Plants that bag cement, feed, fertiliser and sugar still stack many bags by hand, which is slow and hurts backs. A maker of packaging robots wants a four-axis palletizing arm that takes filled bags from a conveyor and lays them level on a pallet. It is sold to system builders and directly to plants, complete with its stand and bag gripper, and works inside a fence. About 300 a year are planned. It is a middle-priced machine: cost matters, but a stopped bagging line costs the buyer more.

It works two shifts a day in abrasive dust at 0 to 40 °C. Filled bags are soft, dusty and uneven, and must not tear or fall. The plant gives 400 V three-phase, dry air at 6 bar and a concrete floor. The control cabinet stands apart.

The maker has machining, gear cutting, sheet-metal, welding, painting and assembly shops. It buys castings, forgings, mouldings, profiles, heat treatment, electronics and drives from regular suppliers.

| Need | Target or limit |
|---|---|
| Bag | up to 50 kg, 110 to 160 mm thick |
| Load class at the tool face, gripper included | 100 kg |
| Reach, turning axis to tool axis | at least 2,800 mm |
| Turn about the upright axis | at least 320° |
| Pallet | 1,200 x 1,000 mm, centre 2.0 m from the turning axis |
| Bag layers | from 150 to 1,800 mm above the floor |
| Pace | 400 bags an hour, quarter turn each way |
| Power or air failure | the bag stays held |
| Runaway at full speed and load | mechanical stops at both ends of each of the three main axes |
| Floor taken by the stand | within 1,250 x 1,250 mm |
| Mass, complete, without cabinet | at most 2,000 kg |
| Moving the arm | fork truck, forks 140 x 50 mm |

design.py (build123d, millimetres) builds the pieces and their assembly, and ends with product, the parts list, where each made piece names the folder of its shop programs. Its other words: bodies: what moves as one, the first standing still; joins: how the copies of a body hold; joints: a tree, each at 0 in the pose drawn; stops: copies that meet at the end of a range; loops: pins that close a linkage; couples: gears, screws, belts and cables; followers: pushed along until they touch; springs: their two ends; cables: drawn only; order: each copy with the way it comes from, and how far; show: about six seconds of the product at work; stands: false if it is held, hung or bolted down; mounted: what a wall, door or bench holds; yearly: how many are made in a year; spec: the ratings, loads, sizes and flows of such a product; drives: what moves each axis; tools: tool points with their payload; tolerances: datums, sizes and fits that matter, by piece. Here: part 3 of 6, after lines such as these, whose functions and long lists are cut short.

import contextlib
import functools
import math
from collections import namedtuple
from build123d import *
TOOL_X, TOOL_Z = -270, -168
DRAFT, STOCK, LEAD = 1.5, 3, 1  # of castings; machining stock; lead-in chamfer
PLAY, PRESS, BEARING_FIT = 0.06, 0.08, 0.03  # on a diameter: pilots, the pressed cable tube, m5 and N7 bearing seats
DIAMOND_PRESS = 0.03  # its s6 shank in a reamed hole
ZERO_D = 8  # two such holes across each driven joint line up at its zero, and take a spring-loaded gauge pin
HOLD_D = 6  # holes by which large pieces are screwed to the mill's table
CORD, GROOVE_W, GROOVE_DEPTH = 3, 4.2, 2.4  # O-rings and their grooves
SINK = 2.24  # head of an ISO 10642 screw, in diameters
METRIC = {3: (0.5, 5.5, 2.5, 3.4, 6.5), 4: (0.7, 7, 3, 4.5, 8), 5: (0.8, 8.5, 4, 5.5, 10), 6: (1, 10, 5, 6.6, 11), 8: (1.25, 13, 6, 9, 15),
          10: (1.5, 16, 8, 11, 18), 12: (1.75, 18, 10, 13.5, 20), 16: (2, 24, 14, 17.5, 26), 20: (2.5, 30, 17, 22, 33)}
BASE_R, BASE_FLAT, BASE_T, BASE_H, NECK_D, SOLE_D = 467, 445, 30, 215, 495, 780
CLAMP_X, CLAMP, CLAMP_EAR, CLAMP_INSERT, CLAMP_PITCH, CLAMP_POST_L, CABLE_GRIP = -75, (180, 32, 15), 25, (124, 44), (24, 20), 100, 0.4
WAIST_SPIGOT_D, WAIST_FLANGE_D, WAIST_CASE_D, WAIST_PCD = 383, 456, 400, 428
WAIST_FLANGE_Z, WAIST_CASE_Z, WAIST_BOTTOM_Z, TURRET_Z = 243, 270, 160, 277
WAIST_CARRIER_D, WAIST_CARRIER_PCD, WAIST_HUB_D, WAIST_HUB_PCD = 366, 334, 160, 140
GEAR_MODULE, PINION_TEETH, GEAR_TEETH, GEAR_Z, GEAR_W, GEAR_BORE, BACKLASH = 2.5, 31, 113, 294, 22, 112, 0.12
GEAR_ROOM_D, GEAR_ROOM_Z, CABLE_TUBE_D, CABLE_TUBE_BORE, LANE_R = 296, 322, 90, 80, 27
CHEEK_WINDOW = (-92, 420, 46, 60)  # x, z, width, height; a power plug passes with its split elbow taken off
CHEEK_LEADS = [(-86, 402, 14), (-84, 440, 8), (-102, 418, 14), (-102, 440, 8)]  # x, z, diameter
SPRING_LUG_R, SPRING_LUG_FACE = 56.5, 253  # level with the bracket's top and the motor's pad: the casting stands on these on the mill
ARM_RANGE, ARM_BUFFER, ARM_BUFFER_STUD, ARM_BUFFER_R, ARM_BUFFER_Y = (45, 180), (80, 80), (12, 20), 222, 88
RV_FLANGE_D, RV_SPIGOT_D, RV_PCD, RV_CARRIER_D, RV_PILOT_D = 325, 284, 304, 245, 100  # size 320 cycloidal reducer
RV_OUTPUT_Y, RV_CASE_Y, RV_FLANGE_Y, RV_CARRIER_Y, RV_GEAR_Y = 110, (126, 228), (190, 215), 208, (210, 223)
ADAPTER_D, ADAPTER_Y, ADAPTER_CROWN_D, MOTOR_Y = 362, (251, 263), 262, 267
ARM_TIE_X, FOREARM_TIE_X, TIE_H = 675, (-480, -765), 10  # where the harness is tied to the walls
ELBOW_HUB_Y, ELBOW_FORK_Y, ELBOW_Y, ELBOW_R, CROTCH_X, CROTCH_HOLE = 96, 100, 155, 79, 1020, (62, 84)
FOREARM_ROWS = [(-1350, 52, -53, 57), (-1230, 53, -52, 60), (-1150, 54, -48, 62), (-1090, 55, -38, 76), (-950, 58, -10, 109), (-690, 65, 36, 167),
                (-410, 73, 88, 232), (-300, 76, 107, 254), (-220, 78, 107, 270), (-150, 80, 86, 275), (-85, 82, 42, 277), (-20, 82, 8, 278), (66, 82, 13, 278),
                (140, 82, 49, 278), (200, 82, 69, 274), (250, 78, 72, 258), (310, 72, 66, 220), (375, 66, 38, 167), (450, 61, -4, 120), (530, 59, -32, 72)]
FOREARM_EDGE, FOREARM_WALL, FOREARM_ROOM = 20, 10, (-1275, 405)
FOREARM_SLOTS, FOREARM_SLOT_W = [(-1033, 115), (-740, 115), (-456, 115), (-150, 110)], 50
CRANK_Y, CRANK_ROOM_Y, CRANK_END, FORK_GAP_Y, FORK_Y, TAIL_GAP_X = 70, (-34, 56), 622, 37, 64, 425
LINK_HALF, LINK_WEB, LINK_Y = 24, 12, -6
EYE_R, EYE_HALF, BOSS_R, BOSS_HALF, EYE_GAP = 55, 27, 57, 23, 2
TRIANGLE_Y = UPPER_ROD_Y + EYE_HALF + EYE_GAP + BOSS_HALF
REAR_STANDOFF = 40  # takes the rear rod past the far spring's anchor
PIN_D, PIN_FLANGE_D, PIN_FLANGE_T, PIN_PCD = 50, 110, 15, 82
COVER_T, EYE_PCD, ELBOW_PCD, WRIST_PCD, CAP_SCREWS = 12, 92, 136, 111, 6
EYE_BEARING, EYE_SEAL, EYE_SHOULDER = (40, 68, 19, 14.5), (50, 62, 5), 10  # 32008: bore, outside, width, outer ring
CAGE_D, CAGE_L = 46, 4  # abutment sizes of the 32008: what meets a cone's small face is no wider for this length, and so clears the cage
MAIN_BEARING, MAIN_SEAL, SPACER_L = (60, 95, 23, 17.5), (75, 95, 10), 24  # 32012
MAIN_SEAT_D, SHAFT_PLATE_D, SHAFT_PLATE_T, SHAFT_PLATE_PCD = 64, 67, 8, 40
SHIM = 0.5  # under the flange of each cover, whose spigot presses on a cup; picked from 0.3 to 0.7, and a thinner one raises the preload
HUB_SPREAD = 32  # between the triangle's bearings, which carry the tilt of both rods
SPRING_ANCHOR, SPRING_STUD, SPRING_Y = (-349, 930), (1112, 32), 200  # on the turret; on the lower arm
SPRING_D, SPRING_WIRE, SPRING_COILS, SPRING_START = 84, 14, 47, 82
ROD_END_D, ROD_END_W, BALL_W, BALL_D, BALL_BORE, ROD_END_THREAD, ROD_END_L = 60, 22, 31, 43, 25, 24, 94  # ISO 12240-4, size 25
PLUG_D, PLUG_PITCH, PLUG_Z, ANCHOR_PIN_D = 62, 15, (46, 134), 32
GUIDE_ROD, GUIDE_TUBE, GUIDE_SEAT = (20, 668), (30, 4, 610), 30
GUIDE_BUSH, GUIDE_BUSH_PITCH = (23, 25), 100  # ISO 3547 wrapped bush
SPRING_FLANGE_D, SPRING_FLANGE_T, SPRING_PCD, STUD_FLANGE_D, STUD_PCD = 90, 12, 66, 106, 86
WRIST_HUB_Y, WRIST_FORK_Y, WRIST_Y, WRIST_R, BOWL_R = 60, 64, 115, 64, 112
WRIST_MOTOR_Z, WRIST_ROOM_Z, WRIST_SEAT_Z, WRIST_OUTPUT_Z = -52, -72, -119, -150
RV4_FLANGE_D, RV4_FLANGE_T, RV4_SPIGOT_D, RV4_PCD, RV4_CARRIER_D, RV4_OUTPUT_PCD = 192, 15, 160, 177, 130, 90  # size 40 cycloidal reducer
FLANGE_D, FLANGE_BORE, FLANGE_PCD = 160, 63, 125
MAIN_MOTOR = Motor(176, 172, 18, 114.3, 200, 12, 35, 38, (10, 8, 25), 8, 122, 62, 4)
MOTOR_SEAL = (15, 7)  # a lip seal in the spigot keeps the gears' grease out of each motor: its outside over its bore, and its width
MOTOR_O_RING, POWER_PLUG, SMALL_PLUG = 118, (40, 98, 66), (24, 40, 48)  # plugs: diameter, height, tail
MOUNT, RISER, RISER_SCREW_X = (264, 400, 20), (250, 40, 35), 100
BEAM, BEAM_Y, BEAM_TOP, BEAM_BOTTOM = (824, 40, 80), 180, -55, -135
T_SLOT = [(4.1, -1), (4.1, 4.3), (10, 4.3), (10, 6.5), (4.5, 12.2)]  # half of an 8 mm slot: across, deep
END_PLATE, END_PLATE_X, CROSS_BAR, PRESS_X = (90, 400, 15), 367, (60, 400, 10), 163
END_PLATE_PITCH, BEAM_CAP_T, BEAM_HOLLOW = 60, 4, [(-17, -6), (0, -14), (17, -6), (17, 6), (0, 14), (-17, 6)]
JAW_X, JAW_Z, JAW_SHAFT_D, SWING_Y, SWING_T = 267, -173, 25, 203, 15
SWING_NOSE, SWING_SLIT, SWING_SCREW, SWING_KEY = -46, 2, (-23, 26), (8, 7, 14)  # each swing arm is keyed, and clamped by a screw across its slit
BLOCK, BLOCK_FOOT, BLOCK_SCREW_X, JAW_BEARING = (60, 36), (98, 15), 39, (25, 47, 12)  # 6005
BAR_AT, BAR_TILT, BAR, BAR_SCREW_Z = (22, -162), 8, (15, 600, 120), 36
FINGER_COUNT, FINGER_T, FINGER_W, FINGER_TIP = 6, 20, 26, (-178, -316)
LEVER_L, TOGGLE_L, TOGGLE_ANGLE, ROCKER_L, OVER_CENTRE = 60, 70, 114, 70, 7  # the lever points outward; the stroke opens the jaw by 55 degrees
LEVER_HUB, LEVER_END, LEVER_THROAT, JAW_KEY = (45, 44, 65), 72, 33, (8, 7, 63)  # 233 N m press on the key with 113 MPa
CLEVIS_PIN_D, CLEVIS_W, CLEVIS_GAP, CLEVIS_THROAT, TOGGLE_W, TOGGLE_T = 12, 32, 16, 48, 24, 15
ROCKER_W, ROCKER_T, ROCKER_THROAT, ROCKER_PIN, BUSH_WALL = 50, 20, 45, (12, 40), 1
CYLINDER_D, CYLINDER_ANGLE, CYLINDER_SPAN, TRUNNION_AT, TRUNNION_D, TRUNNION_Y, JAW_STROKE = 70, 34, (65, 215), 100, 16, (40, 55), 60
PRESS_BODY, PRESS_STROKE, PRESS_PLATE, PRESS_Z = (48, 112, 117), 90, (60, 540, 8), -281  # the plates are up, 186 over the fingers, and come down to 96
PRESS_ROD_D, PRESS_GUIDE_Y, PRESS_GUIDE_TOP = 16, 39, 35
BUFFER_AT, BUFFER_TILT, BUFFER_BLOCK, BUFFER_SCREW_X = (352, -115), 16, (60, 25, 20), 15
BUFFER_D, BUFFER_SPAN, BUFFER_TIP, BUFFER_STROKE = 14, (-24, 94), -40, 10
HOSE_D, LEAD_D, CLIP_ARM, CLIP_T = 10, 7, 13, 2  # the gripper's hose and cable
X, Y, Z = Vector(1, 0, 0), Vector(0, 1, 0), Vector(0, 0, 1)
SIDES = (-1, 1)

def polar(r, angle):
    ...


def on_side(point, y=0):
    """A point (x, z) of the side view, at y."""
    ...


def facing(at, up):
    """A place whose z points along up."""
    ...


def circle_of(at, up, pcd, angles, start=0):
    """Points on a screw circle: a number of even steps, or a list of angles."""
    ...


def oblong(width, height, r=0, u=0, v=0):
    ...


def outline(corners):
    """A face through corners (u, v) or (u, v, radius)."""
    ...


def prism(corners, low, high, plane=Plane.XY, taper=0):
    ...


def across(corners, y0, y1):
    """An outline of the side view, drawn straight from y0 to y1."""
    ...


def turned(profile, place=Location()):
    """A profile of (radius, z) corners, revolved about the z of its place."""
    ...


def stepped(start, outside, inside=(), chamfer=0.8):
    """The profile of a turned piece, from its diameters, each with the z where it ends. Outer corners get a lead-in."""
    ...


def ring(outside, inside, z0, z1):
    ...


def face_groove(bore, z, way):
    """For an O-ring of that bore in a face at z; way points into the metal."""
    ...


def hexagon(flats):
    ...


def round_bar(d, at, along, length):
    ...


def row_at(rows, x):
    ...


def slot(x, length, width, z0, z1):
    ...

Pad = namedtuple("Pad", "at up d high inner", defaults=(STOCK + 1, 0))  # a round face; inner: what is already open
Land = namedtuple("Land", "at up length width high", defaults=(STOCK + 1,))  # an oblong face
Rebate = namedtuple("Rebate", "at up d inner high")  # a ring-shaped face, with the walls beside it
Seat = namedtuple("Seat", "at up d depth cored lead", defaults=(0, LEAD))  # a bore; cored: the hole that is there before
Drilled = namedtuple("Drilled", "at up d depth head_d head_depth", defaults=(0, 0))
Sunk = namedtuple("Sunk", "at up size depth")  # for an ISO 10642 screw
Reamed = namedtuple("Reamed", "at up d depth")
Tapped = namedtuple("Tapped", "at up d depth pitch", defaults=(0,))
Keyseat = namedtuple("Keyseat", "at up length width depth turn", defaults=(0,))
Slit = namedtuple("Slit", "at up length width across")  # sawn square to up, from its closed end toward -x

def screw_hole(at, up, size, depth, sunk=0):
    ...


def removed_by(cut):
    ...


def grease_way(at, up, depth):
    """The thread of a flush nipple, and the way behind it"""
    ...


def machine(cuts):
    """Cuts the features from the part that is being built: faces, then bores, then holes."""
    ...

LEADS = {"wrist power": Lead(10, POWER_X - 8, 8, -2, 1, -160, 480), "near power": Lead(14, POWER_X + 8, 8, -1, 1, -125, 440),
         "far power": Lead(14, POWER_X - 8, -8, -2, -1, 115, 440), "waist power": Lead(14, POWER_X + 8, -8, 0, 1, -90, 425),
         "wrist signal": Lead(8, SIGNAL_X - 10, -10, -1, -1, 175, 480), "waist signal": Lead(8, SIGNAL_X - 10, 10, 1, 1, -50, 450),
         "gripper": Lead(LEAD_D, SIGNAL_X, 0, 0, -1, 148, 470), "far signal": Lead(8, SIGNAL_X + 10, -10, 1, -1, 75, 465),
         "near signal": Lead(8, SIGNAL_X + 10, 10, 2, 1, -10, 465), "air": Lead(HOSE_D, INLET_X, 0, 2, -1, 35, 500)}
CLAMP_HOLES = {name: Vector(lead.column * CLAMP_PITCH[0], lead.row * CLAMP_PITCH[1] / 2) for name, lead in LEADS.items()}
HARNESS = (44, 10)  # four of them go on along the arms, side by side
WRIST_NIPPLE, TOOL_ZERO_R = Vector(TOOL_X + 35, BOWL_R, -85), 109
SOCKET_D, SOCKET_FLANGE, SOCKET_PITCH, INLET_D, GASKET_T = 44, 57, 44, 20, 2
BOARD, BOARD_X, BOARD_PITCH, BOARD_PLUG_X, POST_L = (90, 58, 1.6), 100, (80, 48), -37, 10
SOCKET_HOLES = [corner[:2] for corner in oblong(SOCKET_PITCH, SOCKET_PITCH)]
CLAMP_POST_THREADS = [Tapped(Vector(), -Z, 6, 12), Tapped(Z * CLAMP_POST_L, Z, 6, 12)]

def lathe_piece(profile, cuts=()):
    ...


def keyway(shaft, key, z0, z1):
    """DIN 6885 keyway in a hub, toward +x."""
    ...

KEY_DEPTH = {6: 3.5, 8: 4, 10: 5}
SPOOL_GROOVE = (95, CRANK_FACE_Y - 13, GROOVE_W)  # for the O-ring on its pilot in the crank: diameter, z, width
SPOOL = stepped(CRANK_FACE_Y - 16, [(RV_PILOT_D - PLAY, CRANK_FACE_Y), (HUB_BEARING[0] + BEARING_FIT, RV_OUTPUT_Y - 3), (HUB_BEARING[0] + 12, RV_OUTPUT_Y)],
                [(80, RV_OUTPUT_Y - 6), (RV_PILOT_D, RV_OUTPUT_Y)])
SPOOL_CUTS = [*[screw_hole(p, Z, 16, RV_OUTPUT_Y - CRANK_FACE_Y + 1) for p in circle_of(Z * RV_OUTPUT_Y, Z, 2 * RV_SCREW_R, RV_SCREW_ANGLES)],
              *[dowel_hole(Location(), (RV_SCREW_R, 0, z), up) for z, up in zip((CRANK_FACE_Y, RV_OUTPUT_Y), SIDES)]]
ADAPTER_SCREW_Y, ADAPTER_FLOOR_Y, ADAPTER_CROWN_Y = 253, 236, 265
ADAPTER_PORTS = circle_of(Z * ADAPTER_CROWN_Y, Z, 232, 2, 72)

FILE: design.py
ADAPTER_CUTS = [Pad(Z * RV_FLANGE_Y[1], -Z, RV_FLANGE_D + 10, inner=RV_SPIGOT_D - 12), Seat(Z * RV_FLANGE_Y[1], -Z, RV_SPIGOT_D, 15, RV_SPIGOT_D - 10),
                Rebate(Z * ADAPTER_Y[0], -Z, ADAPTER_D + 3, RV_FLANGE_D, ADAPTER_Y[0] - RV_FLANGE_Y[1] + 1),
                Land(Z * MOTOR_Y, Z, MAIN_MOTOR.square + 10, MAIN_MOTOR.square + 10), Seat(Z * MOTOR_Y, Z, MAIN_MOTOR.spigot, MOTOR_Y - ADAPTER_FLOOR_Y + 1, 106),
                *[Tapped(p, Z, 12, 20) for p in circle_of(Z * MOTOR_Y, Z, MAIN_MOTOR.pcd, 4, 45)],
                *[screw_hole(p, Z, 12, ADAPTER_Y[1] - RV_FLANGE_Y[1], ADAPTER_Y[1] - ADAPTER_SCREW_Y) for p in circle_of(Z * ADAPTER_Y[1], Z, RV_PCD, 16)]]
ADAPTER_HOLDS = [Drilled(p, Z, HOLD_D, ADAPTER_CROWN_Y - ADAPTER_FLOOR_Y + 1) for p in ADAPTER_PORTS]  # the grease ways
ADAPTER_JIG_CUTS = [Tapped(p, Z, 10, 12, 1) for p in ADAPTER_PORTS]


def make_crank_spool():
    d, z, width = SPOOL_GROOVE
    with BuildPart() as spool:
        revolve(Plane.XZ * outline(SPOOL), Axis.Z)
        add(ring(RV_PILOT_D + 2, d, z, z + width), mode=Mode.SUBTRACT)
        machine(SPOOL_CUTS)
    return spool.part


def adapter_skin():
    (inner, outer), foot, rim = ADAPTER_Y, RV_FLANGE_Y[1] - STOCK, RV_FLANGE_D / 2
    with BuildPart() as adapter:
        revolve(Plane.XZ * outline([(0, ADAPTER_FLOOR_Y), (138, ADAPTER_FLOOR_Y, 5), (139, foot), (rim + STOCK - 1, foot), (rim + STOCK, inner - STOCK), (ADAPTER_D / 2, inner - STOCK),
                                    (ADAPTER_D / 2 - 0.5, outer, 2), (ADAPTER_CROWN_D / 2, outer), (ADAPTER_CROWN_D / 2 - 1, ADAPTER_CROWN_Y), (0, ADAPTER_CROWN_Y)]), Axis.Z)
        add(prism(oblong(MAIN_MOTOR.square + 4, MAIN_MOTOR.square + 4, 16), outer, MOTOR_Y + STOCK, taper=DRAFT))
        add(turned([(0, ADAPTER_FLOOR_Y), (54, ADAPTER_FLOOR_Y), (53.5, inner), (54.5, MOTOR_Y + STOCK), (0, MOTOR_Y + STOCK)]), mode=Mode.SUBTRACT)
    return adapter.part


def make_shoulder_adapter():
    with BuildPart() as adapter:
        add(adapter_skin())
        machine(ADAPTER_CUTS + ADAPTER_HOLDS + ADAPTER_JIG_CUTS)
    return adapter.part


# ---------------------------------------------------------------- pins and covers of the link and rod pivots
def shank_to(end):
    """A shank that ends against a cone, stepped down under its cage."""
    return [(PIN_D - PLAY / 2, end - CAGE_L), (CAGE_D, end)]


JOURNAL_D, JOURNAL_L = EYE_BEARING[0] + BEARING_FIT, 2 * EYE_BEARING[2] - 0.5
EYE_SPIGOT = 2 * EYE_HALF - EYE_SHOULDER - 2 * EYE_BEARING[2]
ROD_SHANK, LINK_SHANK, SLEEVE_SHANK = 2 * BOSS_HALF + EYE_GAP + EYE_SHOULDER, FORK_Y + LINK_Y - EYE_HALF + EYE_SHOULDER, FORK_Y - LINK_Y - EYE_HALF + EYE_SPIGOT
PIN_TAIL, RETAINER, EYE_RECESS, CAP_RECESS = (30, 24), (CAGE_D, 5), 60, 85
FLANGE_HOLES = [*[screw_hole(p, -Z, 8, PIN_FLANGE_T + 1, 9) for p in circle_of(Z * -PIN_FLANGE_T, Z, PIN_PCD, 6, 30)],
                *[Tapped(p, -Z, 6, PIN_FLANGE_T + 3) for p in circle_of(Z * -PIN_FLANGE_T, Z, PIN_PCD, 2, 120)]]  # two for jacking screws
ROD_PIN, REAR_PIN = (stepped(-PIN_FLANGE_T, [(PIN_FLANGE_D, 0), *shank_to(shank), (JOURNAL_D, shank + JOURNAL_L)]) for shank in (ROD_SHANK, ROD_SHANK + REAR_STANDOFF))
ROD_PIN_END, REAR_PIN_END = ([Tapped(Z * (shank + JOURNAL_L), Z, 8, 18)] for shank in (ROD_SHANK, ROD_SHANK + REAR_STANDOFF))
LINK_PIN = stepped(-PIN_FLANGE_T, [(PIN_FLANGE_D, 0), *shank_to(LINK_SHANK), (JOURNAL_D, LINK_SHANK + JOURNAL_L), (PIN_TAIL[0] - PLAY / 2, LINK_SHANK + JOURNAL_L + PIN_TAIL[1])])
LINK_SLEEVE = stepped(-PIN_FLANGE_T, [(PIN_FLANGE_D, 0), *shank_to(SLEEVE_SHANK)], [(0, SLEEVE_SHANK - PIN_TAIL[1] - 2), (PIN_TAIL[0], SLEEVE_SHANK)])
EYE_COVER = stepped(-COVER_T, [(2 * EYE_R - 2, 0), (EYE_BEARING[1] - PLAY, EYE_SPIGOT + SHIM)], [(0, -8), (EYE_RECESS, EYE_SPIGOT + SHIM)])
EYE_RING = stepped(-COVER_T, [(2 * EYE_R - 2, 0), (EYE_BEARING[1] - PLAY, EYE_SPIGOT + SHIM)], [(PIN_D + 2, -9), (EYE_SEAL[1], EYE_SPIGOT + SHIM)])
EYE_COVER_CUTS = [screw_hole(p, -Z, 6, COVER_T + 1, 7) for p in circle_of(Z * -COVER_T, -Z, EYE_PCD, 4, 75)]
RETAINING_PLATE = stepped(0, [RETAINER], [(METRIC[8][3], RETAINER[1])], 0.4)
# Grease goes in at the rim of each cover, through the bearings, and out under the seal, whose lip points outward
NIPPLE_WAY, NIPPLE_Z = Vector(*polar(1, -30)), -5.5
EYE_COVER_GREASE = grease_way(NIPPLE_WAY * (EYE_R - 1) + Z * NIPPLE_Z, NIPPLE_WAY, EYE_R - EYE_RECESS / 2)


def make_shim(d, bore, holes):
    with BuildPart() as shim:
        with BuildSketch():
            Circle(d / 2)
            Circle(bore / 2 + 0.2, mode=Mode.SUBTRACT)
            with Locations(*[(hole.at.X, hole.at.Y) for hole in holes]):
                Circle(METRIC[6][3] / 2, mode=Mode.SUBTRACT)
        extrude(amount=SHIM)
    return shim.part


def make_eye_shim():
    return make_shim(2 * EYE_R - 2, EYE_BEARING[1], EYE_COVER_CUTS)


def make_rod_pin():
    return lathe_piece(ROD_PIN, FLANGE_HOLES + ROD_PIN_END)


def make_rear_pin():
    return lathe_piece(REAR_PIN, FLANGE_HOLES + REAR_PIN_END)


def make_link_pin():
    return lathe_piece(LINK_PIN, FLANGE_HOLES)


def make_link_sleeve():
    return lathe_piece(LINK_SLEEVE, FLANGE_HOLES)


def make_eye_cover():
    return lathe_piece(EYE_COVER, EYE_COVER_CUTS + EYE_COVER_GREASE)


def make_eye_ring():
    return lathe_piece(EYE_RING, EYE_COVER_CUTS)


def make_retaining_plate():
    return lathe_piece(RETAINING_PLATE)

# ---------------------------------------------------------------- elbow and wrist shafts with their caps
def main_shaft(hub, beyond=()):
    """It slides into the forearm's hub up to its collar. A plate on its other end clamps bearing, spacer and hub against that collar."""
    end, d = hub + SPACER_L + MAIN_BEARING[2], MAIN_BEARING[0] + BEARING_FIT
    return stepped(0.5 - end, [(d, 1 - hub), (MAIN_SEAT_D - PLAY / 2, hub), (MAIN_SEAL[0], hub + SPACER_L), (d, end), *beyond])


def shaft_plate_threads(shaft):
    return [Tapped(p, -Z, 8, 16) for p in circle_of(Z * shaft[0][1], Z, SHAFT_PLATE_PCD, 3)]


def main_cap(d, spigot, *middle):
    return stepped(-COVER_T, [(d, 0), (MAIN_BEARING[1] - PLAY, spigot)], [*middle, (CAP_RECESS, spigot)])


def cap_holes(pcd):
    return [Sunk(p, -Z, 6, COVER_T + 1) for p in circle_of(Z * -COVER_T, Z, pcd, CAP_SCREWS)]


def cap_grease(d, floor):
    r = CAP_RECESS / 2 - 5
    return [*grease_way(NIPPLE_WAY * (d / 2) + Z * NIPPLE_Z, NIPPLE_WAY, d / 2 - r), Drilled(NIPPLE_WAY * r + Z * floor, Z, 5, floor - NIPPLE_Z + 2.5)]


ELBOW_SPIGOT, WRIST_SPIGOT = (face + SHIM - hub - SPACER_L - MAIN_BEARING[2] for face, hub in ((ELBOW_Y, ELBOW_HUB_Y), (WRIST_Y, WRIST_HUB_Y)))
ELBOW_FLOOR, WRIST_FLOOR = (spigot - SHAFT_PLATE_T - 2 for spigot in (ELBOW_SPIGOT, WRIST_SPIGOT))
ELBOW_CAP_D, WRIST_CAP_D = 2 * ELBOW_R, 2 * WRIST_R + 2
TRIANGLE_SEAT_Y = TRIANGLE_Y - BOSS_HALF + EYE_SHOULDER
ELBOW_SHAFT = main_shaft(ELBOW_HUB_Y, [*shank_to(TRIANGLE_SEAT_Y), (JOURNAL_D, TRIANGLE_SEAT_Y + JOURNAL_L + HUB_SPREAD)])
ELBOW_SHAFT_END = [Tapped(Z * (TRIANGLE_SEAT_Y + JOURNAL_L + HUB_SPREAD), Z, 8, 18)]
WRIST_SHAFT = main_shaft(WRIST_HUB_Y)
SHAFT_PLATE = stepped(0, [(SHAFT_PLATE_D, SHAFT_PLATE_T)])
SHAFT_PLATE_CUTS = [Sunk(p, Z, 8, SHAFT_PLATE_T + 1) for p in circle_of(Z * SHAFT_PLATE_T, Z, SHAFT_PLATE_PCD, 3)]
SEAL_SPACER = stepped(0, [(MAIN_SEAL[0], SPACER_L)], [(MAIN_BEARING[0] + 0.1, SPACER_L)])
HUB_SPACER = stepped(0, [(PIN_D, HUB_SPREAD)], [(EYE_BEARING[0] + 0.2, HUB_SPREAD)])
ELBOW_CAP = main_cap(ELBOW_CAP_D, ELBOW_SPIGOT, (0, ELBOW_FLOOR))
ELBOW_RING = main_cap(ELBOW_CAP_D, ELBOW_SPIGOT, (PIN_D + 2, -8), (EYE_SEAL[1], ELBOW_FLOOR))
WRIST_CAP = main_cap(WRIST_CAP_D, WRIST_SPIGOT, (0, WRIST_FLOOR))
ELBOW_GREASE, WRIST_GREASE = cap_grease(ELBOW_CAP_D, ELBOW_FLOOR), cap_grease(WRIST_CAP_D, WRIST_FLOOR)


def make_elbow_shaft():
    return lathe_piece(ELBOW_SHAFT, ELBOW_SHAFT_END + shaft_plate_threads(ELBOW_SHAFT))


def make_wrist_shaft():
    return lathe_piece(WRIST_SHAFT, shaft_plate_threads(WRIST_SHAFT))


def make_shaft_plate():
    return lathe_piece(SHAFT_PLATE, SHAFT_PLATE_CUTS)


def make_seal_spacer():
    return lathe_piece(SEAL_SPACER)


def make_hub_spacer():
    return lathe_piece(HUB_SPACER)


def make_elbow_cap():
    return lathe_piece(ELBOW_CAP, cap_holes(ELBOW_PCD) + ELBOW_GREASE)


def make_elbow_ring():
    return lathe_piece(ELBOW_RING, cap_holes(ELBOW_PCD) + ELBOW_GREASE)


def make_wrist_cap():
    return lathe_piece(WRIST_CAP, cap_holes(WRIST_PCD) + WRIST_GREASE)


def make_main_shim():
    return make_shim(ELBOW_CAP_D, MAIN_BEARING[1], cap_holes(ELBOW_PCD))


def make_wrist_shim():
    return make_shim(WRIST_CAP_D, MAIN_BEARING[1], cap_holes(WRIST_PCD))


# ---------------------------------------------------------------- balance spring fittings
ANCHOR_SHANK, STUD_SHANK = SPRING_LUG_FACE - SPRING_Y - BALL_W / 2, SPRING_Y - BALL_W / 2 - ELBOW_Y
CLIP_GROOVE = (23.9, ANCHOR_SHANK + BALL_W, 1.3)  # DIN 471, shaft 25: diameter, z, width
ANCHOR_PIN = stepped(-SPRING_FLANGE_T, [(SPRING_FLANGE_D, 0), (ANCHOR_PIN_D - PLAY / 2, ANCHOR_SHANK), (BALL_BORE - PLAY / 2, ANCHOR_SHANK + BALL_W + 5)])
ANCHOR_PIN_CUTS = [*[screw_hole(p, -Z, 6, SPRING_FLANGE_T + 1, 7) for p in circle_of(Z * -SPRING_FLANGE_T, Z, SPRING_PCD, 6)],
                   *[Tapped(p, -Z, 6, SPRING_FLANGE_T + 3) for p in circle_of(Z * -SPRING_FLANGE_T, Z, SPRING_PCD, 2, 90)]]  # two for jacking screws
STUD = stepped(-12, [(40 - PLAY / 2, 0), (STUD_FLANGE_D, SPRING_FLANGE_T), (ANCHOR_PIN_D, STUD_SHANK), (BALL_BORE - PLAY / 2, STUD_SHANK + BALL_W - 0.5)])
STUD_CUTS = [screw_hole(p, Z, 6, SPRING_FLANGE_T + 1, 7) for p in circle_of(Z * SPRING_FLANGE_T, Z, STUD_PCD, 6)]
STUD_END = [Tapped(Z * (STUD_SHANK + BALL_W - 0.5), Z, 8, 18)]
GUIDE_Z, PLUG_OUTSIDE = PLUG_Z[1] - GUIDE_SEAT, [(42, SPRING_START - 4), (PLUG_D, PLUG_Z[1])]
SPRING_PLUG = stepped(PLUG_Z[0], PLUG_OUTSIDE, [(GUIDE_TUBE[0] - 2 * GUIDE_TUBE[1], GUIDE_Z), (GUIDE_TUBE[0], PLUG_Z[1])])
FOOT_PLUG, FOOT_PLUG_CUTS = stepped(PLUG_Z[0], PLUG_OUTSIDE), [Reamed(Z * PLUG_Z[1], Z, GUIDE_ROD[0], GUIDE_SEAT + 1)]
GUIDE_ROD_PROFILE = stepped(0, [(GUIDE_ROD[0] - PLAY, GUIDE_ROD[1])], chamfer=0.45)
GUIDE_TUBE_CUTS = [Reamed(Z * GUIDE_TUBE[2], Z, GUIDE_BUSH[0], GUIDE_BUSH_PITCH + GUIDE_BUSH[1]), Drilled(Vector(GUIDE_TUBE[0] / 2, 0, 2 * GUIDE_SEAT), X, 4, GUIDE_TUBE[1] + 1)]  # seat of the bushes; vent
SPRING_PLUG_END = [Tapped(Z * PLUG_Z[0], -Z, ROD_END_THREAD, 52, 2)]


def make_anchor_pin():
    d, z, width = CLIP_GROOVE
    with BuildPart() as pin:
        revolve(Plane.XZ * outline(ANCHOR_PIN), Axis.Z)
        add(ring(BALL_BORE + 2, d, z, z + width), mode=Mode.SUBTRACT)
        machine(ANCHOR_PIN_CUTS)
    return pin.part


def make_spring_stud():
    return lathe_piece(STUD, STUD_CUTS + STUD_END)


def make_spring_plug():
    return lathe_piece(SPRING_PLUG, SPRING_PLUG_END)


def make_foot_plug():
    return lathe_piece(FOOT_PLUG, SPRING_PLUG_END + FOOT_PLUG_CUTS)


def make_guide_rod():
    return lathe_piece(GUIDE_ROD_PROFILE)


def make_guide_tube():
    d, wall, length = GUIDE_TUBE
    with BuildPart() as tube:
        with BuildSketch():
            Circle(d / 2)
            Circle(d / 2 - wall, mode=Mode.SUBTRACT)
        extrude(amount=length)
        machine(GUIDE_TUBE_CUTS)
    return tube.part


# ---------------------------------------------------------------- tool flange
FLANGE_T = WRIST_OUTPUT_Z - TOOL_Z
FLANGE_SCREWS, FLANGE_DOWELS = circle_of(Vector(), Z, FLANGE_PCD, [a for a in range(0, 360, 30) if a % 180]), circle_of(Vector(), Z, FLANGE_PCD, 2)
TOOL_FLANGE = stepped(0, [(FLANGE_D, FLANGE_T)], [(FLANGE_BORE, FLANGE_T)])
TOOL_FLANGE_CUTS = [screw_hole(p, -Z, 10, FLANGE_T + 1, 11) for p in circle_of(Vector(), Z, RV4_OUTPUT_PCD, 6, 30)]
TOOL_FLANGE_JIG_CUTS = [*[Tapped(p, -Z, 10, FLANGE_T + 4) for p in FLANGE_SCREWS], *[Reamed(p, -Z, 10, FLANGE_T + 1) for p in FLANGE_DOWELS]]


def make_tool_flange():
    return lathe_piece(TOOL_FLANGE, TOOL_FLANGE_CUTS + TOOL_FLANGE_JIG_CUTS)


# ================================================================ gripper
def flat_piece(corners, thickness, cuts=(), windows=()):
    """Plate that lies on z = 0, with its windows and drilled holes."""
    with BuildPart() as piece:
        extrude(outline(corners), thickness)
        for window in windows:
            extrude(window, thickness, mode=Mode.SUBTRACT)
        machine(cuts)
    return piece.part


def on_bar(u, v):
    """A point given across and along the finger bar's back, as seen from the jaw's shaft."""
    p = Vector(u, v).rotate(Axis.Z, -BAR_TILT)
    return BAR_AT[0] + p.X, BAR_AT[1] + p.Y


BAR_OUT = X.rotate(Axis.Z, -BAR_TILT)
LEVER_TIP = Vector(JAW_X + LEVER_L, JAW_Z)
KNEE = LEVER_TIP + polar(TOGGLE_L, TOGGLE_ANGLE)
ROCKER_PIVOT, TRUNNION = KNEE + polar(ROCKER_L, TOGGLE_ANGLE + OVER_CENTRE), KNEE + polar(TRUNNION_AT, CYLINDER_ANGLE)
BRACKET_FOOT, ROCKER_HALF = Vector(END_PLATE_X, BEAM_BOTTOM), TRUNNION_Y[0] - 0.3
FINGER_YS = [(BAR[1] - FINGER_T) * (k / (FINGER_COUNT - 1) - 0.5) for k in range(FINGER_COUNT)]
PRESS_SCREWS, PRESS_PLATE_SCREWS = [c[:2] for c in oblong(30, 40)], (-20, 20)
TRUNNION_T, JAW_END = TRUNNION_Y[1] - TRUNNION_Y[0], SWING_Y + SWING_T + 0.1
MOUNT_CLIP = Vector(-118, -147)

MOUNT_CUTS = [*[screw_hole(p + Z * MOUNT[2], Z, 10, MOUNT[2] + 1) for p in FLANGE_SCREWS], *[Reamed(p + Z * MOUNT[2], Z, 10, MOUNT[2] + 1) for p in FLANGE_DOWELS],
              *[screw_hole(Vector(x, y, MOUNT[2]), Z, 8, MOUNT[2] + 1) for x, y, _ in oblong(2 * RISER_SCREW_X, 2 * BEAM_Y)], Tapped(MOUNT_CLIP + Z * MOUNT[2], Z, 4, 12),
              Reamed(Vector(TOOL_ZERO_R, 0, MOUNT[2]), Z, ZERO_D, MOUNT[2] + 1)]
RISER_CUTS = [screw_hole(Vector(way * RISER_SCREW_X, 0, RISER[2]), Z, 8, RISER[2] + 1) for way in SIDES]
END_PLATE_CUTS = [screw_hole(Vector(x, y, END_PLATE[2]), Z, 8, END_PLATE[2] + 1)
                  for x, y, _ in [*oblong(END_PLATE_PITCH, 2 * BEAM_Y), *oblong(END_PLATE_PITCH, sum(TRUNNION_Y))]]
END_PLATE_NOTCH = oblong(36, 50, 10, -END_PLATE[0] / 2)  # the lever swings through it
CROSS_BAR_CUTS = [screw_hole(Vector(x, y, CROSS_BAR[2]), Z, 8, CROSS_BAR[2] + 1) for x, y in [(0, -BEAM_Y), (0, BEAM_Y), *PRESS_SCREWS]]
PRESS_PLATE_CUTS = [Sunk(Y * y, -Z, 8, PRESS_PLATE[2] + 1) for y in PRESS_PLATE_SCREWS]
TRUNNION_BRACKET = [(-45, 0), (43, 0), (33, 100, 17), (-3, 100, 17), (-3, 30, 10), (-28, 30, 10), (-105, 112, 15), (-128, 88, 15)]  # one arm for the cylinder, one for the rocker
TRUNNION_CUTS = [*[Reamed(at - BRACKET_FOOT + Z * TRUNNION_T, Z, d + 2 * BUSH_WALL, TRUNNION_T + 1) for at, d in ((TRUNNION, TRUNNION_D), (ROCKER_PIVOT, ROCKER_PIN[0]))],
                 *[Tapped(Vector(way * END_PLATE_PITCH / 2, 0, TRUNNION_T / 2), -Y, 8, 18) for way in SIDES]]
TOGGLE_CUTS = [Reamed(Vector(x, 0, TOGGLE_T), Z, CLEVIS_PIN_D + 2 * BUSH_WALL, TOGGLE_T + 1) for x in (0, TOGGLE_L)]
ROCKER_CUTS = [*[Reamed(Vector(ROCKER_L, way * ROCKER_HALF, ROCKER_T / 2), Y * way, ROCKER_PIN[0], ROCKER_PIN[1] - TRUNNION_T - 1) for way in SIDES],
               Reamed(Vector(0, ROCKER_W / 2, ROCKER_T / 2), Y, CLEVIS_PIN_D, ROCKER_W + 1)]
BLOCK_H = BEAM_BOTTOM - JAW_Z
BLOCK_CUTS = [*[Land(Vector(way * (BLOCK[0] / 2 + 11), 0, BLOCK_H - BLOCK_FOOT[1]), -Z, 22, BLOCK[1] + 24, BLOCK_H - BLOCK_FOOT[1] + BLOCK[0] / 2) for way in SIDES],
              *[screw_hole(Vector(way * BLOCK_SCREW_X, 0, BLOCK_H - BLOCK_FOOT[1]), -Z, 8, BLOCK_FOOT[1] + 0.5) for way in SIDES],
              Seat(Y * (BLOCK[1] / 2), Y, 40, BLOCK[1] + 0.5, lead=0), Seat(Y * (BLOCK[1] / 2), Y, JAW_BEARING[1] - BEARING_FIT / 2, JAW_BEARING[2], 39)]
JAW_SHAFT_CUTS = [Keyseat(Vector(JAW_SHAFT_D / 2, 0, z), X, length, JAW_KEY[0], KEY_DEPTH[JAW_KEY[0]], 90)
                  for z, length in [(0, JAW_KEY[2]), *[(way * (SWING_Y + 9), 26) for way in SIDES]]]
JAW_SHAFT_ENDS = [Tapped(Z * way * JAW_END, Z * way, 8, 20) for way in SIDES]
JAW_SPACER = stepped(0, [(31, SWING_Y - BEAM_Y - BLOCK[1] / 2 - 0.1)], [(JAW_SHAFT_D + 0.2, SWING_Y - BEAM_Y - BLOCK[1] / 2 - 0.1)], 0.3)
LEVER_FORK = [*[Land(X * (LEVER_HUB[1] / 2) + beside * way, X, *size, LEVER_END - LEVER_HUB[1] / 2) for way in SIDES
                for beside, size in ((Y * (TOGGLE_W / 2 + 10), (20, CLEVIS_W + 22)), (Z * (CLEVIS_W / 2 + 10), (LEVER_HUB[0] + 22, 20)))],
              Keyseat(X * LEVER_END, X, TOGGLE_W + CLEVIS_GAP + 2, CLEVIS_GAP, LEVER_END - LEVER_L + LEVER_THROAT)]
LEVER_CUTS = [Reamed(Z * (LEVER_HUB[2] / 2), Z, JAW_SHAFT_D, LEVER_HUB[2] + 1), Reamed(Vector(LEVER_L, 0, CLEVIS_W / 2), Z, CLEVIS_PIN_D, CLEVIS_W + 1), Tapped(Y * (-LEVER_HUB[0] / 2), -Y, 6, 12)]
SWING_ARM = [(SWING_SCREW[0] + 9, 44, 6), (SWING_SCREW[0] + 9, SWING_SCREW[1], 2), (SWING_NOSE, SWING_SCREW[1], 14), (SWING_NOSE, -34, 36), (24, -52, 18),
             on_bar(0, 62), on_bar(0, -60), (*on_bar(26, -60), 4), (72, -62, 50), (30, 44, 42)]
SWING_CUTS = [Reamed(Z * SWING_T, Z, JAW_SHAFT_D, SWING_T + 1), *[Tapped(Vector(*on_bar(0, way * BAR_SCREW_Z), SWING_T / 2), -BAR_OUT, 8, 18) for way in SIDES],
              screw_hole(Vector(*SWING_SCREW, SWING_T / 2), Y, 8, SWING_SCREW[1]), Tapped(Vector(SWING_SCREW[0], 0, SWING_T / 2), Y, 8, 22)]
SWING_SLIT_CUTS = [Slit(Vector(2 - JAW_SHAFT_D / 2, 0, SWING_T / 2), Y, 3 - JAW_SHAFT_D / 2 - SWING_NOSE, SWING_SLIT, SWING_T + 2)]
FINGER_CUTS = [Tapped(Vector(*on_bar(-BAR[0], way * BAR_SCREW_Z), FINGER_T / 2), BAR_OUT, 6, 17) for way in SIDES]
BAR_CUTS = [*[Sunk(Vector(y, way * BAR_SCREW_Z, BAR[0]), Z, 6, BAR[0] + 1) for y in FINGER_YS for way in SIDES],
            *[screw_hole(Vector(y, z, BAR[0]), Z, 8, BAR[0] + 1) for y, z, _ in oblong(2 * SWING_Y + SWING_T, 2 * BAR_SCREW_Z)]]
BUFFER_BLOCK_CUTS = [*[screw_hole(on_side(polar(way * BUFFER_SCREW_X, BUFFER_TILT), BUFFER_BLOCK[1] / 2), Y, 6, BUFFER_BLOCK[1] + 1) for way in SIDES],
                     Tapped(Z * (BUFFER_BLOCK[2] / 2), Z, BUFFER_D, BUFFER_BLOCK[2] + 4, 1.5)]


def make_mount_plate():
    with BuildSketch() as windows:
        Circle(FLANGE_BORE / 2)
        with GridLocations(1, 232, 1, 2):
            RectangleRounded(190, 60, 20)
    return flat_piece(oblong(*MOUNT[:2], 6), MOUNT[2], MOUNT_CUTS, windows.faces())


def make_riser():
    return flat_piece(oblong(*RISER[:2]), RISER[2], RISER_CUTS)


def beam_section():
    """A 40 x 80 profile with six 8 mm slots."""
    _, width, height = BEAM
    groove = outline(T_SLOT + [(-u, v) for u, v in T_SLOT[::-1]])
    mouths = [((0, -height / 2), 0), ((0, height / 2), 180), *[((a * width / 2, b * height / 4), 90 * a) for a in SIDES for b in SIDES]]
    with BuildSketch() as profile:
        Rectangle(width, height)
        chamfer(profile.vertices(), 2)
        add([Pos(*at) * Rot(0, 0, turn) * groove for at, turn in mouths], mode=Mode.SUBTRACT)
        add(outline(BEAM_HOLLOW), mode=Mode.SUBTRACT)
    return profile.face()


def make_beam():
    with BuildPart() as beam:
        extrude(Plane.YZ * beam_section(), BEAM[0] / 2, both=True)
    return beam.part


def make_end_plate():
    return flat_piece(oblong(*END_PLATE[:2], 4), END_PLATE[2], END_PLATE_CUTS, [outline(END_PLATE_NOTCH)])


def make_cross_bar():
    with BuildSketch() as windows:
        with GridLocations(1, 2 * PRESS_GUIDE_Y, 1, 2):
            Circle(PRESS_ROD_D / 2 + 2)
    return flat_piece(oblong(*CROSS_BAR[:2], 4), CROSS_BAR[2], CROSS_BAR_CUTS, windows.faces())


def make_press_plate():
    return flat_piece(oblong(*PRESS_PLATE[:2], 6), PRESS_PLATE[2], PRESS_PLATE_CUTS)


def make_trunnion_bracket():
    return flat_piece(TRUNNION_BRACKET, TRUNNION_T, TRUNNION_CUTS)


def make_toggle_link():
    with BuildPart() as link:
        with BuildSketch():
            with Locations((TOGGLE_L / 2, 0)):
                SlotCenterToCenter(TOGGLE_L, TOGGLE_W)
        extrude(amount=TOGGLE_T)
        machine(TOGGLE_CUTS)
    return link.part


def make_toggle_rocker():
    """A fork round the cylinder's clevis, on a bar that turns between the trunnion brackets."""
    end, gap = TOGGLE_W / 2, CLEVIS_W / 2 + 0.5
    side = [(ROCKER_THROAT, gap, 6), (-end, gap), (-end, ROCKER_W / 2), (ROCKER_L - end, ROCKER_W / 2, 8), (ROCKER_L - end, ROCKER_HALF), (ROCKER_L + end, ROCKER_HALF)]
    return flat_piece(side + [(u, -v, *r) for u, v, *r in side[::-1]], ROCKER_T, ROCKER_CUTS)


def make_bearing_block():
    with BuildPart() as block:
        with BuildSketch(Plane.XY.offset(-BLOCK[0] / 2)):
            Rectangle(BLOCK_FOOT[0], BLOCK[1])
        extrude(amount=BLOCK_H + BLOCK[0] / 2)
        machine(BLOCK_CUTS)
    return block.part


def make_jaw_shaft():
    with BuildPart() as shaft:
        Cylinder(JAW_SHAFT_D / 2, 2 * JAW_END)
        machine(JAW_SHAFT_CUTS + JAW_SHAFT_ENDS)
    return shaft.part


def make_jaw_spacer():
    return lathe_piece(JAW_SPACER)


def make_jaw_lever():
    width, height, length = LEVER_HUB
    with BuildPart() as lever:
        with BuildSketch(Plane.YZ.offset(-height / 2)):
            Rectangle(width, length)
        extrude(amount=LEVER_END + height / 2)
        machine(LEVER_FORK + LEVER_CUTS)
        add(keyway(JAW_SHAFT_D, JAW_KEY, -length / 2, length / 2), mode=Mode.SUBTRACT)
    return lever.part


def make_swing_arm():
    with BuildPart() as arm:
        extrude(outline(SWING_ARM), SWING_T)
        machine(SWING_CUTS + SWING_SLIT_CUTS)
        add(keyway(JAW_SHAFT_D, SWING_KEY, 0, SWING_T), mode=Mode.SUBTRACT)
    return arm.part


def make_finger_bar():
    return flat_piece(oblong(*BAR[1:], 4), BAR[0], BAR_CUTS)


def make_finger():
    back, front, (x, z) = -BAR[0], -BAR[0] - FINGER_W, FINGER_TIP
    corners = [(*on_bar(back, 72), 6), (*on_bar(front, 72), 12), (*on_bar(front, -141), 26), (x, z + 8, 3), (x, z, 3), (*on_bar(back, -162), 48)]
    return flat_piece(corners, FINGER_T, FINGER_CUTS)


def make_buffer_block():
    with BuildPart() as block:
        Box(*BUFFER_BLOCK)
        machine(BUFFER_BLOCK_CUTS)
    return block.part


# ================================================================ bought: fasteners, bearings and seals
def make_screw(d, length):
    """ISO 4762."""
    _, head, key, _, _ = METRIC[d]
    with BuildPart() as screw:
        revolve(Plane.XZ * outline([(0, -length), (d / 2 - 0.5, -length), (d / 2, 0.5 - length), (d / 2, 0), (head / 2, 0), (head / 2, 0.9 * d), (head / 2 - 0.1 * d, d), (0, d)]), Axis.Z)
        add(prism(hexagon(key), 0.45 * d, d), mode=Mode.SUBTRACT)
    return screw.part


def make_sunk_screw(d, length):
    """ISO 10642."""
    head = SINK * d / 2
    with BuildPart() as screw:
        revolve(Plane.XZ * outline([(0, -length), (d / 2 - 0.5, -length), (d / 2, 0.5 - length), (d / 2, d / 2 - head), (head, 0), (0, 0)]), Axis.Z)
        add(prism(hexagon(0.63 * d), -0.45 * d, 0), mode=Mode.SUBTRACT)
    return screw.part


def joined(solids, less=()):
    with BuildPart() as part:
        add(list(solids))
        if less:
            add(list(less), mode=Mode.SUBTRACT)
    return part.part


def make_set_screw():
    return joined([ring(6, 0, -12, 0)], [prism(hexagon(3), -3, 0)])


def make_dowel(d, length):
    return lathe_piece(stepped(0, [(d, length)], chamfer=d / 10))


def make_diamond_pin(d, length, narrow, wide):
    """Its lower half is pressed in, and its head is relieved along x."""
    with BuildPart() as pin:
        add([ring(2 * d, 0, 0, length / 2), prism([(narrow / 2, 0), (0, wide / 2), (-narrow / 2, 0), (0, -wide / 2)], length / 2, length)])
        revolve(Plane.XZ * outline(stepped(0, [(d + DIAMOND_PRESS, length / 2 - 2), (d - PLAY, length)])), Axis.Z, mode=Mode.INTERSECT)
    return pin.part


def make_washer():
    return joined([ring(30, 8.4, 0, 2.5)])


def make_key(width, height, length):
    return joined([slot(0, length, width, 0, height)])


def make_square_key(width, height, length):
    return joined([prism(oblong(length, width), 0, height)])


def make_circlip():
    return joined([ring(31, CLIP_GROOVE[0], 0, 1.2)], [prism(oblong(20, 3, u=15), 0, 2)])


def make_slot_nut(d):
    return joined([prism([(-6.8, 0), (6.8, 0), (6.8, -4), (3.8, -7.2), (-3.8, -7.2), (-6.8, -4)], -10, 10, Plane.YZ)], [ring(d, 0, -8, 0)])


def make_grease_nipple():
    return joined([turned([(0, -5.5), (5, -5.5), (5, 0), (4, 4), (2.4, 8), (3.3, 10), (2, 12.5), (0, 12.5)]), prism(hexagon(11), 0, 4)])


def make_flush_nipple():
    return joined([ring(6, 0, -6, 0), prism(hexagon(7), 0, 3)], [turned([(0, 1), (2.5, 3), (0, 3)])])


def make_cheek_plug():
    return joined([ring(14, 0, -10, 1), ring(19, 0, 1, 4), prism(hexagon(17), 4, 10)])


def make_outlet_plug(d):
    return joined([ring(d, 0, 2 - d, 0)], [prism(hexagon(d / 2), -4, 0)])


def make_blanking_plug(d):
    ribs = 0.15 if d == HOLD_D else 0  # a plug for a drilled hole has soft ribs, drawn as one oversize shank
    return lathe_piece(stepped(-12, [(d + ribs, 0), (d + 3, 2)], chamfer=0.5))


def make_nut(d, flats, height):
    corner = flats / math.sqrt(3)
    with BuildPart() as nut:
        extrude(outline(hexagon(flats)), height)
        revolve(Plane.XZ * outline([(d / 2, 0), (flats / 2 - 0.1, 0), (corner + 0.1, height / 6), (corner + 0.1, 5 * height / 6), (flats / 2 - 0.1, height), (d / 2, height)]),
                Axis.Z, mode=Mode.INTERSECT)
    return nut.part


def make_guide_bush():
    return joined([ring(GUIDE_BUSH[0], GUIDE_ROD[0], 0, GUIDE_BUSH[1])])


def make_pivot_bush(bore):
    return joined([ring(bore + 2 * BUSH_WALL, bore + PLAY / 2, 0, TOGGLE_T)])


def make_beam_cap():
    return joined([prism(oblong(*BEAM[1:], 3), 0, BEAM_CAP_T), prism(BEAM_HOLLOW, -8, 0)], [prism([(0.8 * u, 0.8 * v) for u, v in BEAM_HOLLOW], -8, 0)])


def tie_band(width):
    """Round the harness, which runs along x at the height of a tie."""
    (wide, high), across_it = HARNESS, facing(Z * TIE_H, X)
    return joined([across_it * slot(0, wide + 3, high + 3, -width / 2, width / 2), prism(oblong(width + 2, 7, 1), TIE_H + high / 2 + 1, TIE_H + high / 2 + 8)],
                  [across_it * slot(0, wide, high, -width, width)])


def make_cable_tie():
    return tie_band(5)


def make_harness_tie():
    return joined([tie_band(9), prism(oblong(20, HARNESS[0], 3), 0, TIE_H - HARNESS[1] / 2 - 0.2), ring(6, 0, -10, 0)])


def make_edge_trim(x, length, way):
    """It lines a slot by which the harness passes the forearm's top (way 1) or bottom (way -1)"""
    skin = [(at, row_at(FOREARM_ROWS, at)[3 if way > 0 else 2]) for at in range(x - length // 2 - 5, x + length // 2 + 6, 20)]
    with BuildPart() as trim:
        add(slot(x, length, FOREARM_SLOT_W, 0, 150))
        add(slot(x, length - 4, FOREARM_SLOT_W - 4, 0, 150), mode=Mode.SUBTRACT)
        add(across([(at, z + way * 3) for at, z in skin] + [(at, z - way * (FOREARM_WALL + 5)) for at, z in skin[::-1]], -FOREARM_SLOT_W, FOREARM_SLOT_W), mode=Mode.INTERSECT)
    return trim.part


def make_tube_bush():
    """Its rounded lip keeps the lines off the cable tube's lower edge"""
    r = CABLE_TUBE_BORE / 2
    return lathe_piece([(r - 3, -4, 3.5), (r + 4, -4, 1), (r + 4, 0), (r, 0), (r, 20), (r - 3, 20, 2)])


def make_tube_grommet():
    """A split rubber insert that grips the lines and shuts the top of the cable tube"""
    return joined([turned(stepped(-16, [(CABLE_TUBE_BORE + CABLE_GRIP, 0), (CABLE_TUBE_BORE + 12, 4)]))], [round_bar(lead.d + 0.1, (*polar(LANE_R, lead.angle), -16), Z, 20) for lead in LEADS.values()])


def make_clamp_insert():
    """A split rubber insert with a lip on each side of the bars, and a hole for each line"""
    (width, height), lip = CLAMP_INSERT, 3
    lips = [prism(oblong(width + 2 * lip, height + 2 * lip, 12 + lip), z, z + lip) for z in (-lip, CLAMP[2])]
    return joined([prism(oblong(width, height, 12), 0, CLAMP[2]), *lips], [round_bar(LEADS[name].d + 0.1, at - Z * lip, Z, CLAMP[2] + 2 * lip) for name, at in CLAMP_HOLES.items()])


def make_clamp_post():
    return joined([prism(hexagon(10), 0, CLAMP_POST_L)], [removed_by(hole) for hole in CLAMP_POST_THREADS])


def make_clip(d):
    """A cushioned clip with its screw at the origin; the line runs along y."""
    loop = facing((CLIP_ARM, 0, CLIP_T + d / 2), Y)
    return joined([prism(oblong(CLIP_ARM + 6, 12, u=CLIP_ARM / 2 - 3), 0, CLIP_T), loop * ring(d + 3, 0, -6, 6)], [loop * ring(d + 0.1, 0, -6, 6), ring(METRIC[4][3], 0, 0, CLIP_T)])


def make_earth_terminal():
    return joined([slot(5, 22, 12, 0, 2), round_bar(7, (10, 0, 4), X, 12)], [ring(METRIC[6][3], 0, 0, 2)])


def make_cheek_grommet():
    """A split rubber insert that grips the motors' cables in a cheek's window"""
    x, z, width, height = CHEEK_WINDOW
    return joined([across(oblong(width, height, 8, x, z), -10, 10)], [round_bar(d + 0.1, (u, -10, v), Y, 20) for u, v, d in CHEEK_LEADS])


def make_bumper():
    return joined([turned([(0, -20), (4, -20), (4, 0), (20, 0), (20, 16, 4), (0, 16)])])


def make_arm_buffer():
    (d, height), (stud, length) = ARM_BUFFER, ARM_BUFFER_STUD
    return lathe_piece([(0, -length), (stud / 2, -length), (stud / 2, 0), (d / 2, 0), (d / 2, height, 2), (0, height)])


def make_harness_grommet():
    """A split rubber bush that grips the harness in the lower arm's crotch"""
    d = CROTCH_HOLE[1]
    return joined([turned(stepped(-19, [(d + 8, -15), (d, 5), (d + 8, 9)]))], [slot(0, *HARNESS, -19, 9)])


def make_board_post():
    return joined([prism(hexagon(5.5), 0, POST_L), ring(3, 0, -4, 0)], [ring(3, 0, POST_L - 7, POST_L)])


def make_o_ring(bore):
    with BuildPart() as o_ring:
        Torus((bore + CORD) / 2, CORD / 2)
    return o_ring.part


def make_lip_seal(shaft, outside, width):
    """DIN 3760: the air side lies on z = 0."""
    r, h = shaft / 2, (outside - shaft) / 2
    shape = [(0.3, 0), (1, 0), (1, 0.9), (0.93, 1), (0.72, 1), (0.72, 0.28), (0.42, 0.28), (0.42, 0.95), (0.25, 0.95), (0, 0.76), (0, 0.68), (0.25, 0.28)]
    return lathe_piece([(r + a * h, b * width) for a, b in shape])


def make_ball_ring(bore, outside, width, inner):
    """One ring of a sealed ball bearing."""
    between = round(bore + 0.32 * (outside - bore))
    return joined([ring(between, bore, 0, width) if inner else ring(outside, between + 0.1, 0, width)])


def make_floating_ring(bore, outside, width, inner):
    """The same, where only the balls locate the outer ring. They are drawn on the inner one, as the ring that they sweep."""
    plain, track = make_ball_ring(bore, outside, width, inner), Pos(0, 0, width / 2) * Solid.make_torus((bore + outside) / 4, 0.14 * (outside - bore) + (0 if inner else PLAY))
    return joined([plain, track]) if inner else joined([plain], [track])


def taper_geometry(bore, outside, width):
    """Raceway angle, lean of the rollers, their distance from the cones' apex, and its height."""
    angle, pitch = math.radians(14), (bore + outside) / 4
    lean = angle / (1 + 0.118 * (outside - bore) / pitch)
    return angle, lean, pitch / math.sin(lean), 0.47 * width - pitch / math.tan(lean)


def make_taper_cup(bore, outside, width, cup):
    """Outer ring of a taper roller bearing, with its back on z = 0."""
    angle, _, _, apex = taper_geometry(bore, outside, width)
    race = [(0.04 + (z - apex) * math.tan(angle), z) for z in (cup, 0)]
    return lathe_piece([(outside / 2 - 1, 0), (outside / 2, 1), (outside / 2, cup), *race])

def make_taper_cone(bore, outside, width, _):
    """Inner ring with its caged rollers, which are drawn as the ring that they sweep."""
    angle, lean, _, apex = taper_geometry(bore, outside, width)
    low, high = 0.13 * width, 0.81 * width
    inner, outer = ([(z - apex) * math.tan(a) for z in (low, high)] for a in (2 * lean - angle, angle))
    return lathe_piece([(bore / 2 + 0.6, 0), (inner[0] + 1, 0), (inner[0] + 1, low), (outer[0], low), (outer[1], high), (inner[1] + 2, high + 1),
                        (inner[1] + 2, width), (bore / 2 + 1, width), (bore / 2, width - 1), (bore / 2, 0.6)])


# ================================================================ bought: servo motors; the flange's face lies on z = 0 and the shaft points to -z
def motor_zones(m):
    """Bore of the housing, and the heights of front bearing, stator, rear bearing and brake"""
    rear = 0.72 * m.length
    return 0.8 * m.square, (4, 18), (26, rear - 8), (rear, rear + 14), (rear + 18, m.length - 6)


def motor_sockets(m):
    """Places of the power socket and the encoder socket, with the sizes of their plugs."""
    large = m.square > 150
    return [(facing((m.square / 2 + 10, 0, m.length - 40 if large else 54), X), POWER_PLUG if large else SMALL_PLUG),
            (facing((78, 0, m.length + m.cap_l / 2) if large else (m.square / 2 + 10, 0, m.length - 34), X), SMALL_PLUG)]


def make_motor_housing(m):
    bore, front, stator, rear, brake = motor_zones(m)
    screws, top, bearing = circle_of(Vector(), Z, m.pcd, 4, 45), m.length + m.cap_l, 2 * m.shaft + 10
    with BuildPart() as housing:
        with BuildSketch():
            Rectangle(m.square, m.square)
            Circle(m.pcd / 2 + 1.3 * m.screw, mode=Mode.INTERSECT)
        extrude(amount=m.length)
        with BuildSketch(Plane.XY.offset(m.flange)):
            with Locations(*[p * 1.22 for p in screws]):
                RectangleRounded(0.3 * m.pcd, 0.3 * m.pcd, m.screw)
        extrude(amount=m.length, mode=Mode.SUBTRACT)
        with BuildSketch(Plane.XY.offset(m.flange + 8)):
            with PolarLocations(m.square / 2, 4):
                with GridLocations(1, m.square / 9, 1, 4):
                    Rectangle(6, 6)
        extrude(amount=rear[0] - m.flange - 8, mode=Mode.SUBTRACT)
        add([ring(m.spigot - PLAY, 0, -4, 0), turned([(0, m.length), (m.cap_d / 2 + 2, m.length), (m.cap_d / 2, top, 6), (0, top)])])
        if m.flutes:
            with BuildSketch(Plane.XY.offset(m.length + 8)):
                with PolarLocations(m.cap_d / 2 + 6, m.flutes, 180 / m.flutes):
                    Circle(9)
            extrude(amount=m.cap_l, mode=Mode.SUBTRACT)
        for place, (d, _, _) in motor_sockets(m):
            add([place * prism(oblong(d + 14, d + 14, 4), -44, 0), place * ring(d - 6, 0, 0, 12)])
        room = [(m.shaft + 5 + MOTOR_SEAL[0], -4, MOTOR_SEAL[1] - 4), (m.shaft + 6, MOTOR_SEAL[1] - 4, front[0]), (bearing, *front), (bore, front[1], rear[0]),
                (bearing, *rear), (bore, rear[1], brake[1]), (20, brake[1], m.length + 4), (m.cap_d - 12, m.length + 4, top - 5)]
        add(turned([(0, -4), *[(d / 2, z) for d, z0, z1 in room for z in (z0, z1)], (0, top - 5)]), mode=Mode.SUBTRACT)
        add([face_groove(MOTOR_O_RING, 0, 1), *[round_bar(METRIC[m.screw][3], p, Z, m.flange) for p in screws]], mode=Mode.SUBTRACT)
    return housing.part


def motor_keyseat(m):
    return Keyseat(Vector(m.shaft / 2, 0, 3 + m.key[2] / 2 - m.shaft_l), X, m.key[2], m.key[0], KEY_DEPTH[m.key[0]], 90)


def motor_end(m):
    return Tapped(Z * -m.shaft_l, -Z, m.end_screw, 2.3 * m.end_screw)


def make_motor_rotor(m):
    bore, _, stator, rear, brake = motor_zones(m)
    return lathe_piece(stepped(-m.shaft_l, [(m.shaft - PLAY / 2, -6), (m.shaft + 5, stator[0] + 8), (0.55 * bore, stator[1] - 8), (m.shaft + 5, brake[0] + 4),
                                            (0.7 * bore, brake[0] + 7), (16, m.length + 22)], chamfer=0.5), [motor_keyseat(m), motor_end(m)])


def make_motor_stator(m):
    bore, _, (z0, z1), _, _ = motor_zones(m)
    return joined([ring(bore, 0.55 * bore + 1.5, z0 + 8, z1 - 8), ring(0.9 * bore, 0.62 * bore, z0 - 4, z1 + 4)])


def make_motor_bearing(m):
    return joined([ring(2 * m.shaft + 10, m.shaft + 5 + PLAY, 0, 14)])


def make_motor_seal(m):
    return make_lip_seal(m.shaft + 5 + PLAY / 2, m.shaft + 5 + MOTOR_SEAL[0], MOTOR_SEAL[1])


def make_motor_brake(m):
    bore, _, _, _, (z0, z1) = motor_zones(m)
    return joined([ring(0.9 * bore, m.shaft + 12, z0, z1)], [ring(0.7 * bore + 4, 0, z0 + 3.7, z0 + 7.3)])


def make_motor_encoder(m):
    return joined([ring(56, 0, m.length + 4, m.length + 30)], [ring(17, 0, m.length, m.length + 23)])


def make_plug(d, height, tail):
    """An angled, keyed plug with a coupling nut; its lead leaves along +x."""
    return joined([ring(d + 3, 0, 0, 18), turned([(0, 18), (d / 2 - 1, 18), (d / 2 - 1, height + 0.45 * d, 0.2 * d), (0, height + 0.45 * d)]),
                   turned(stepped(0, [(0.7 * d, 0.5 * tail), (0.85 * d, 0.85 * tail), (0.6 * d, tail)]), facing(Z * height, X))], [ring(d - 6, 0, 0, 13)])


def make_panel_socket():
    return joined([prism(oblong(SOCKET_FLANGE, SOCKET_FLANGE, 5), 0, 4), ring(SOCKET_D, 0, -18, 24)],
                  [ring(SOCKET_D - 5, 0, 10, 24), prism(oblong(4, 3, u=SOCKET_D / 2 - 3), 10, 24), *[round_bar(METRIC[4][3], p, Z, 4) for p in SOCKET_HOLES]])


def make_air_inlet():
    return joined([prism(hexagon(24), 0, 7), ring(INLET_D, 0, -22, 18)], [ring(8, 0, -22, 18)])


# ================================================================ bought: cycloidal reducers, with their own main bearings and lip seals; teeth are left out
def spur_gears(radius, d, z0, z1):
    """Three spur gears on the ends of the eccentric shafts, each under its circlip."""
    return [turned(stepped(z0 - 3, [(d / 4, z0), (d - 0.5, z1), (d / 3, z1 + 0.6), (d / 4, z1 + 2)], chamfer=0.3), Pos(p)) for p in circle_of(Vector(), Z, 2 * radius, 3)]


def make_input_gear(m, face):
    """The sun pinion with its keyed sleeve, drawn on the motor's shaft; face is where the pinion ends."""
    floor = -m.shaft_l
    return joined([turned(stepped(face, [(29.5, floor - 5), (1.5 * m.shaft + 1, -7)], [(METRIC[m.end_screw][3], floor), (m.shaft, -7)], 0.5))], [keyway(m.shaft, m.key, floor, 0)])


WAIST_HUB_THREADS = [Tapped(p, Z, 8, 18) for p in circle_of(Z * GEAR_Z, Z, WAIST_HUB_PCD, 6)]
WRIST_OUTPUT_THREADS = [Tapped(p, -Z, 10, 18) for p in circle_of(Z * WRIST_OUTPUT_Z, Z, RV4_OUTPUT_PCD, 6, 30)]
WAIST_SCREW_Z, WAIST_O_RING, RV_O_RING, RV4_O_RING = 177, 302, 279, 155
RV_O_RING_Y, RV4_O_RING_Z, SUN_FACE, WRIST_SUN_FACE = 222, -108, -58, -43
# New grease goes in on the motor's side of each reducer, and drives the old out through it on the output side.
WAIST_OUTLET, WRIST_OUTLET = Tapped(Vector(70, 0, WAIST_BOTTOM_Z), -Z, 10, 24, 1), Tapped(Z * (WRIST_OUTPUT_Z - 4), -Z, 10, 18, 1)


def make_waist_case():
    profile = stepped(BASE_H - 38, [(WAIST_SPIGOT_D - PLAY, BASE_H), (WAIST_FLANGE_D, WAIST_FLANGE_Z + 12), (WAIST_CASE_D, WAIST_CASE_Z)],
                      [(WAIST_CARRIER_D, 205), (WAIST_CARRIER_D - 8, 240), (WAIST_CARRIER_D, WAIST_CASE_Z)])
    notches = [Rot(0, 0, 22.5 * k) * slot(WAIST_PCD / 2 + 15, 56, 26, WAIST_FLANGE_Z, WAIST_CASE_Z) for k in range(16)]
    return joined([lathe_piece(profile, [screw_hole(p, Z, 12, 30) for p in circle_of(Z * WAIST_FLANGE_Z, Z, WAIST_PCD, 16)])], notches)
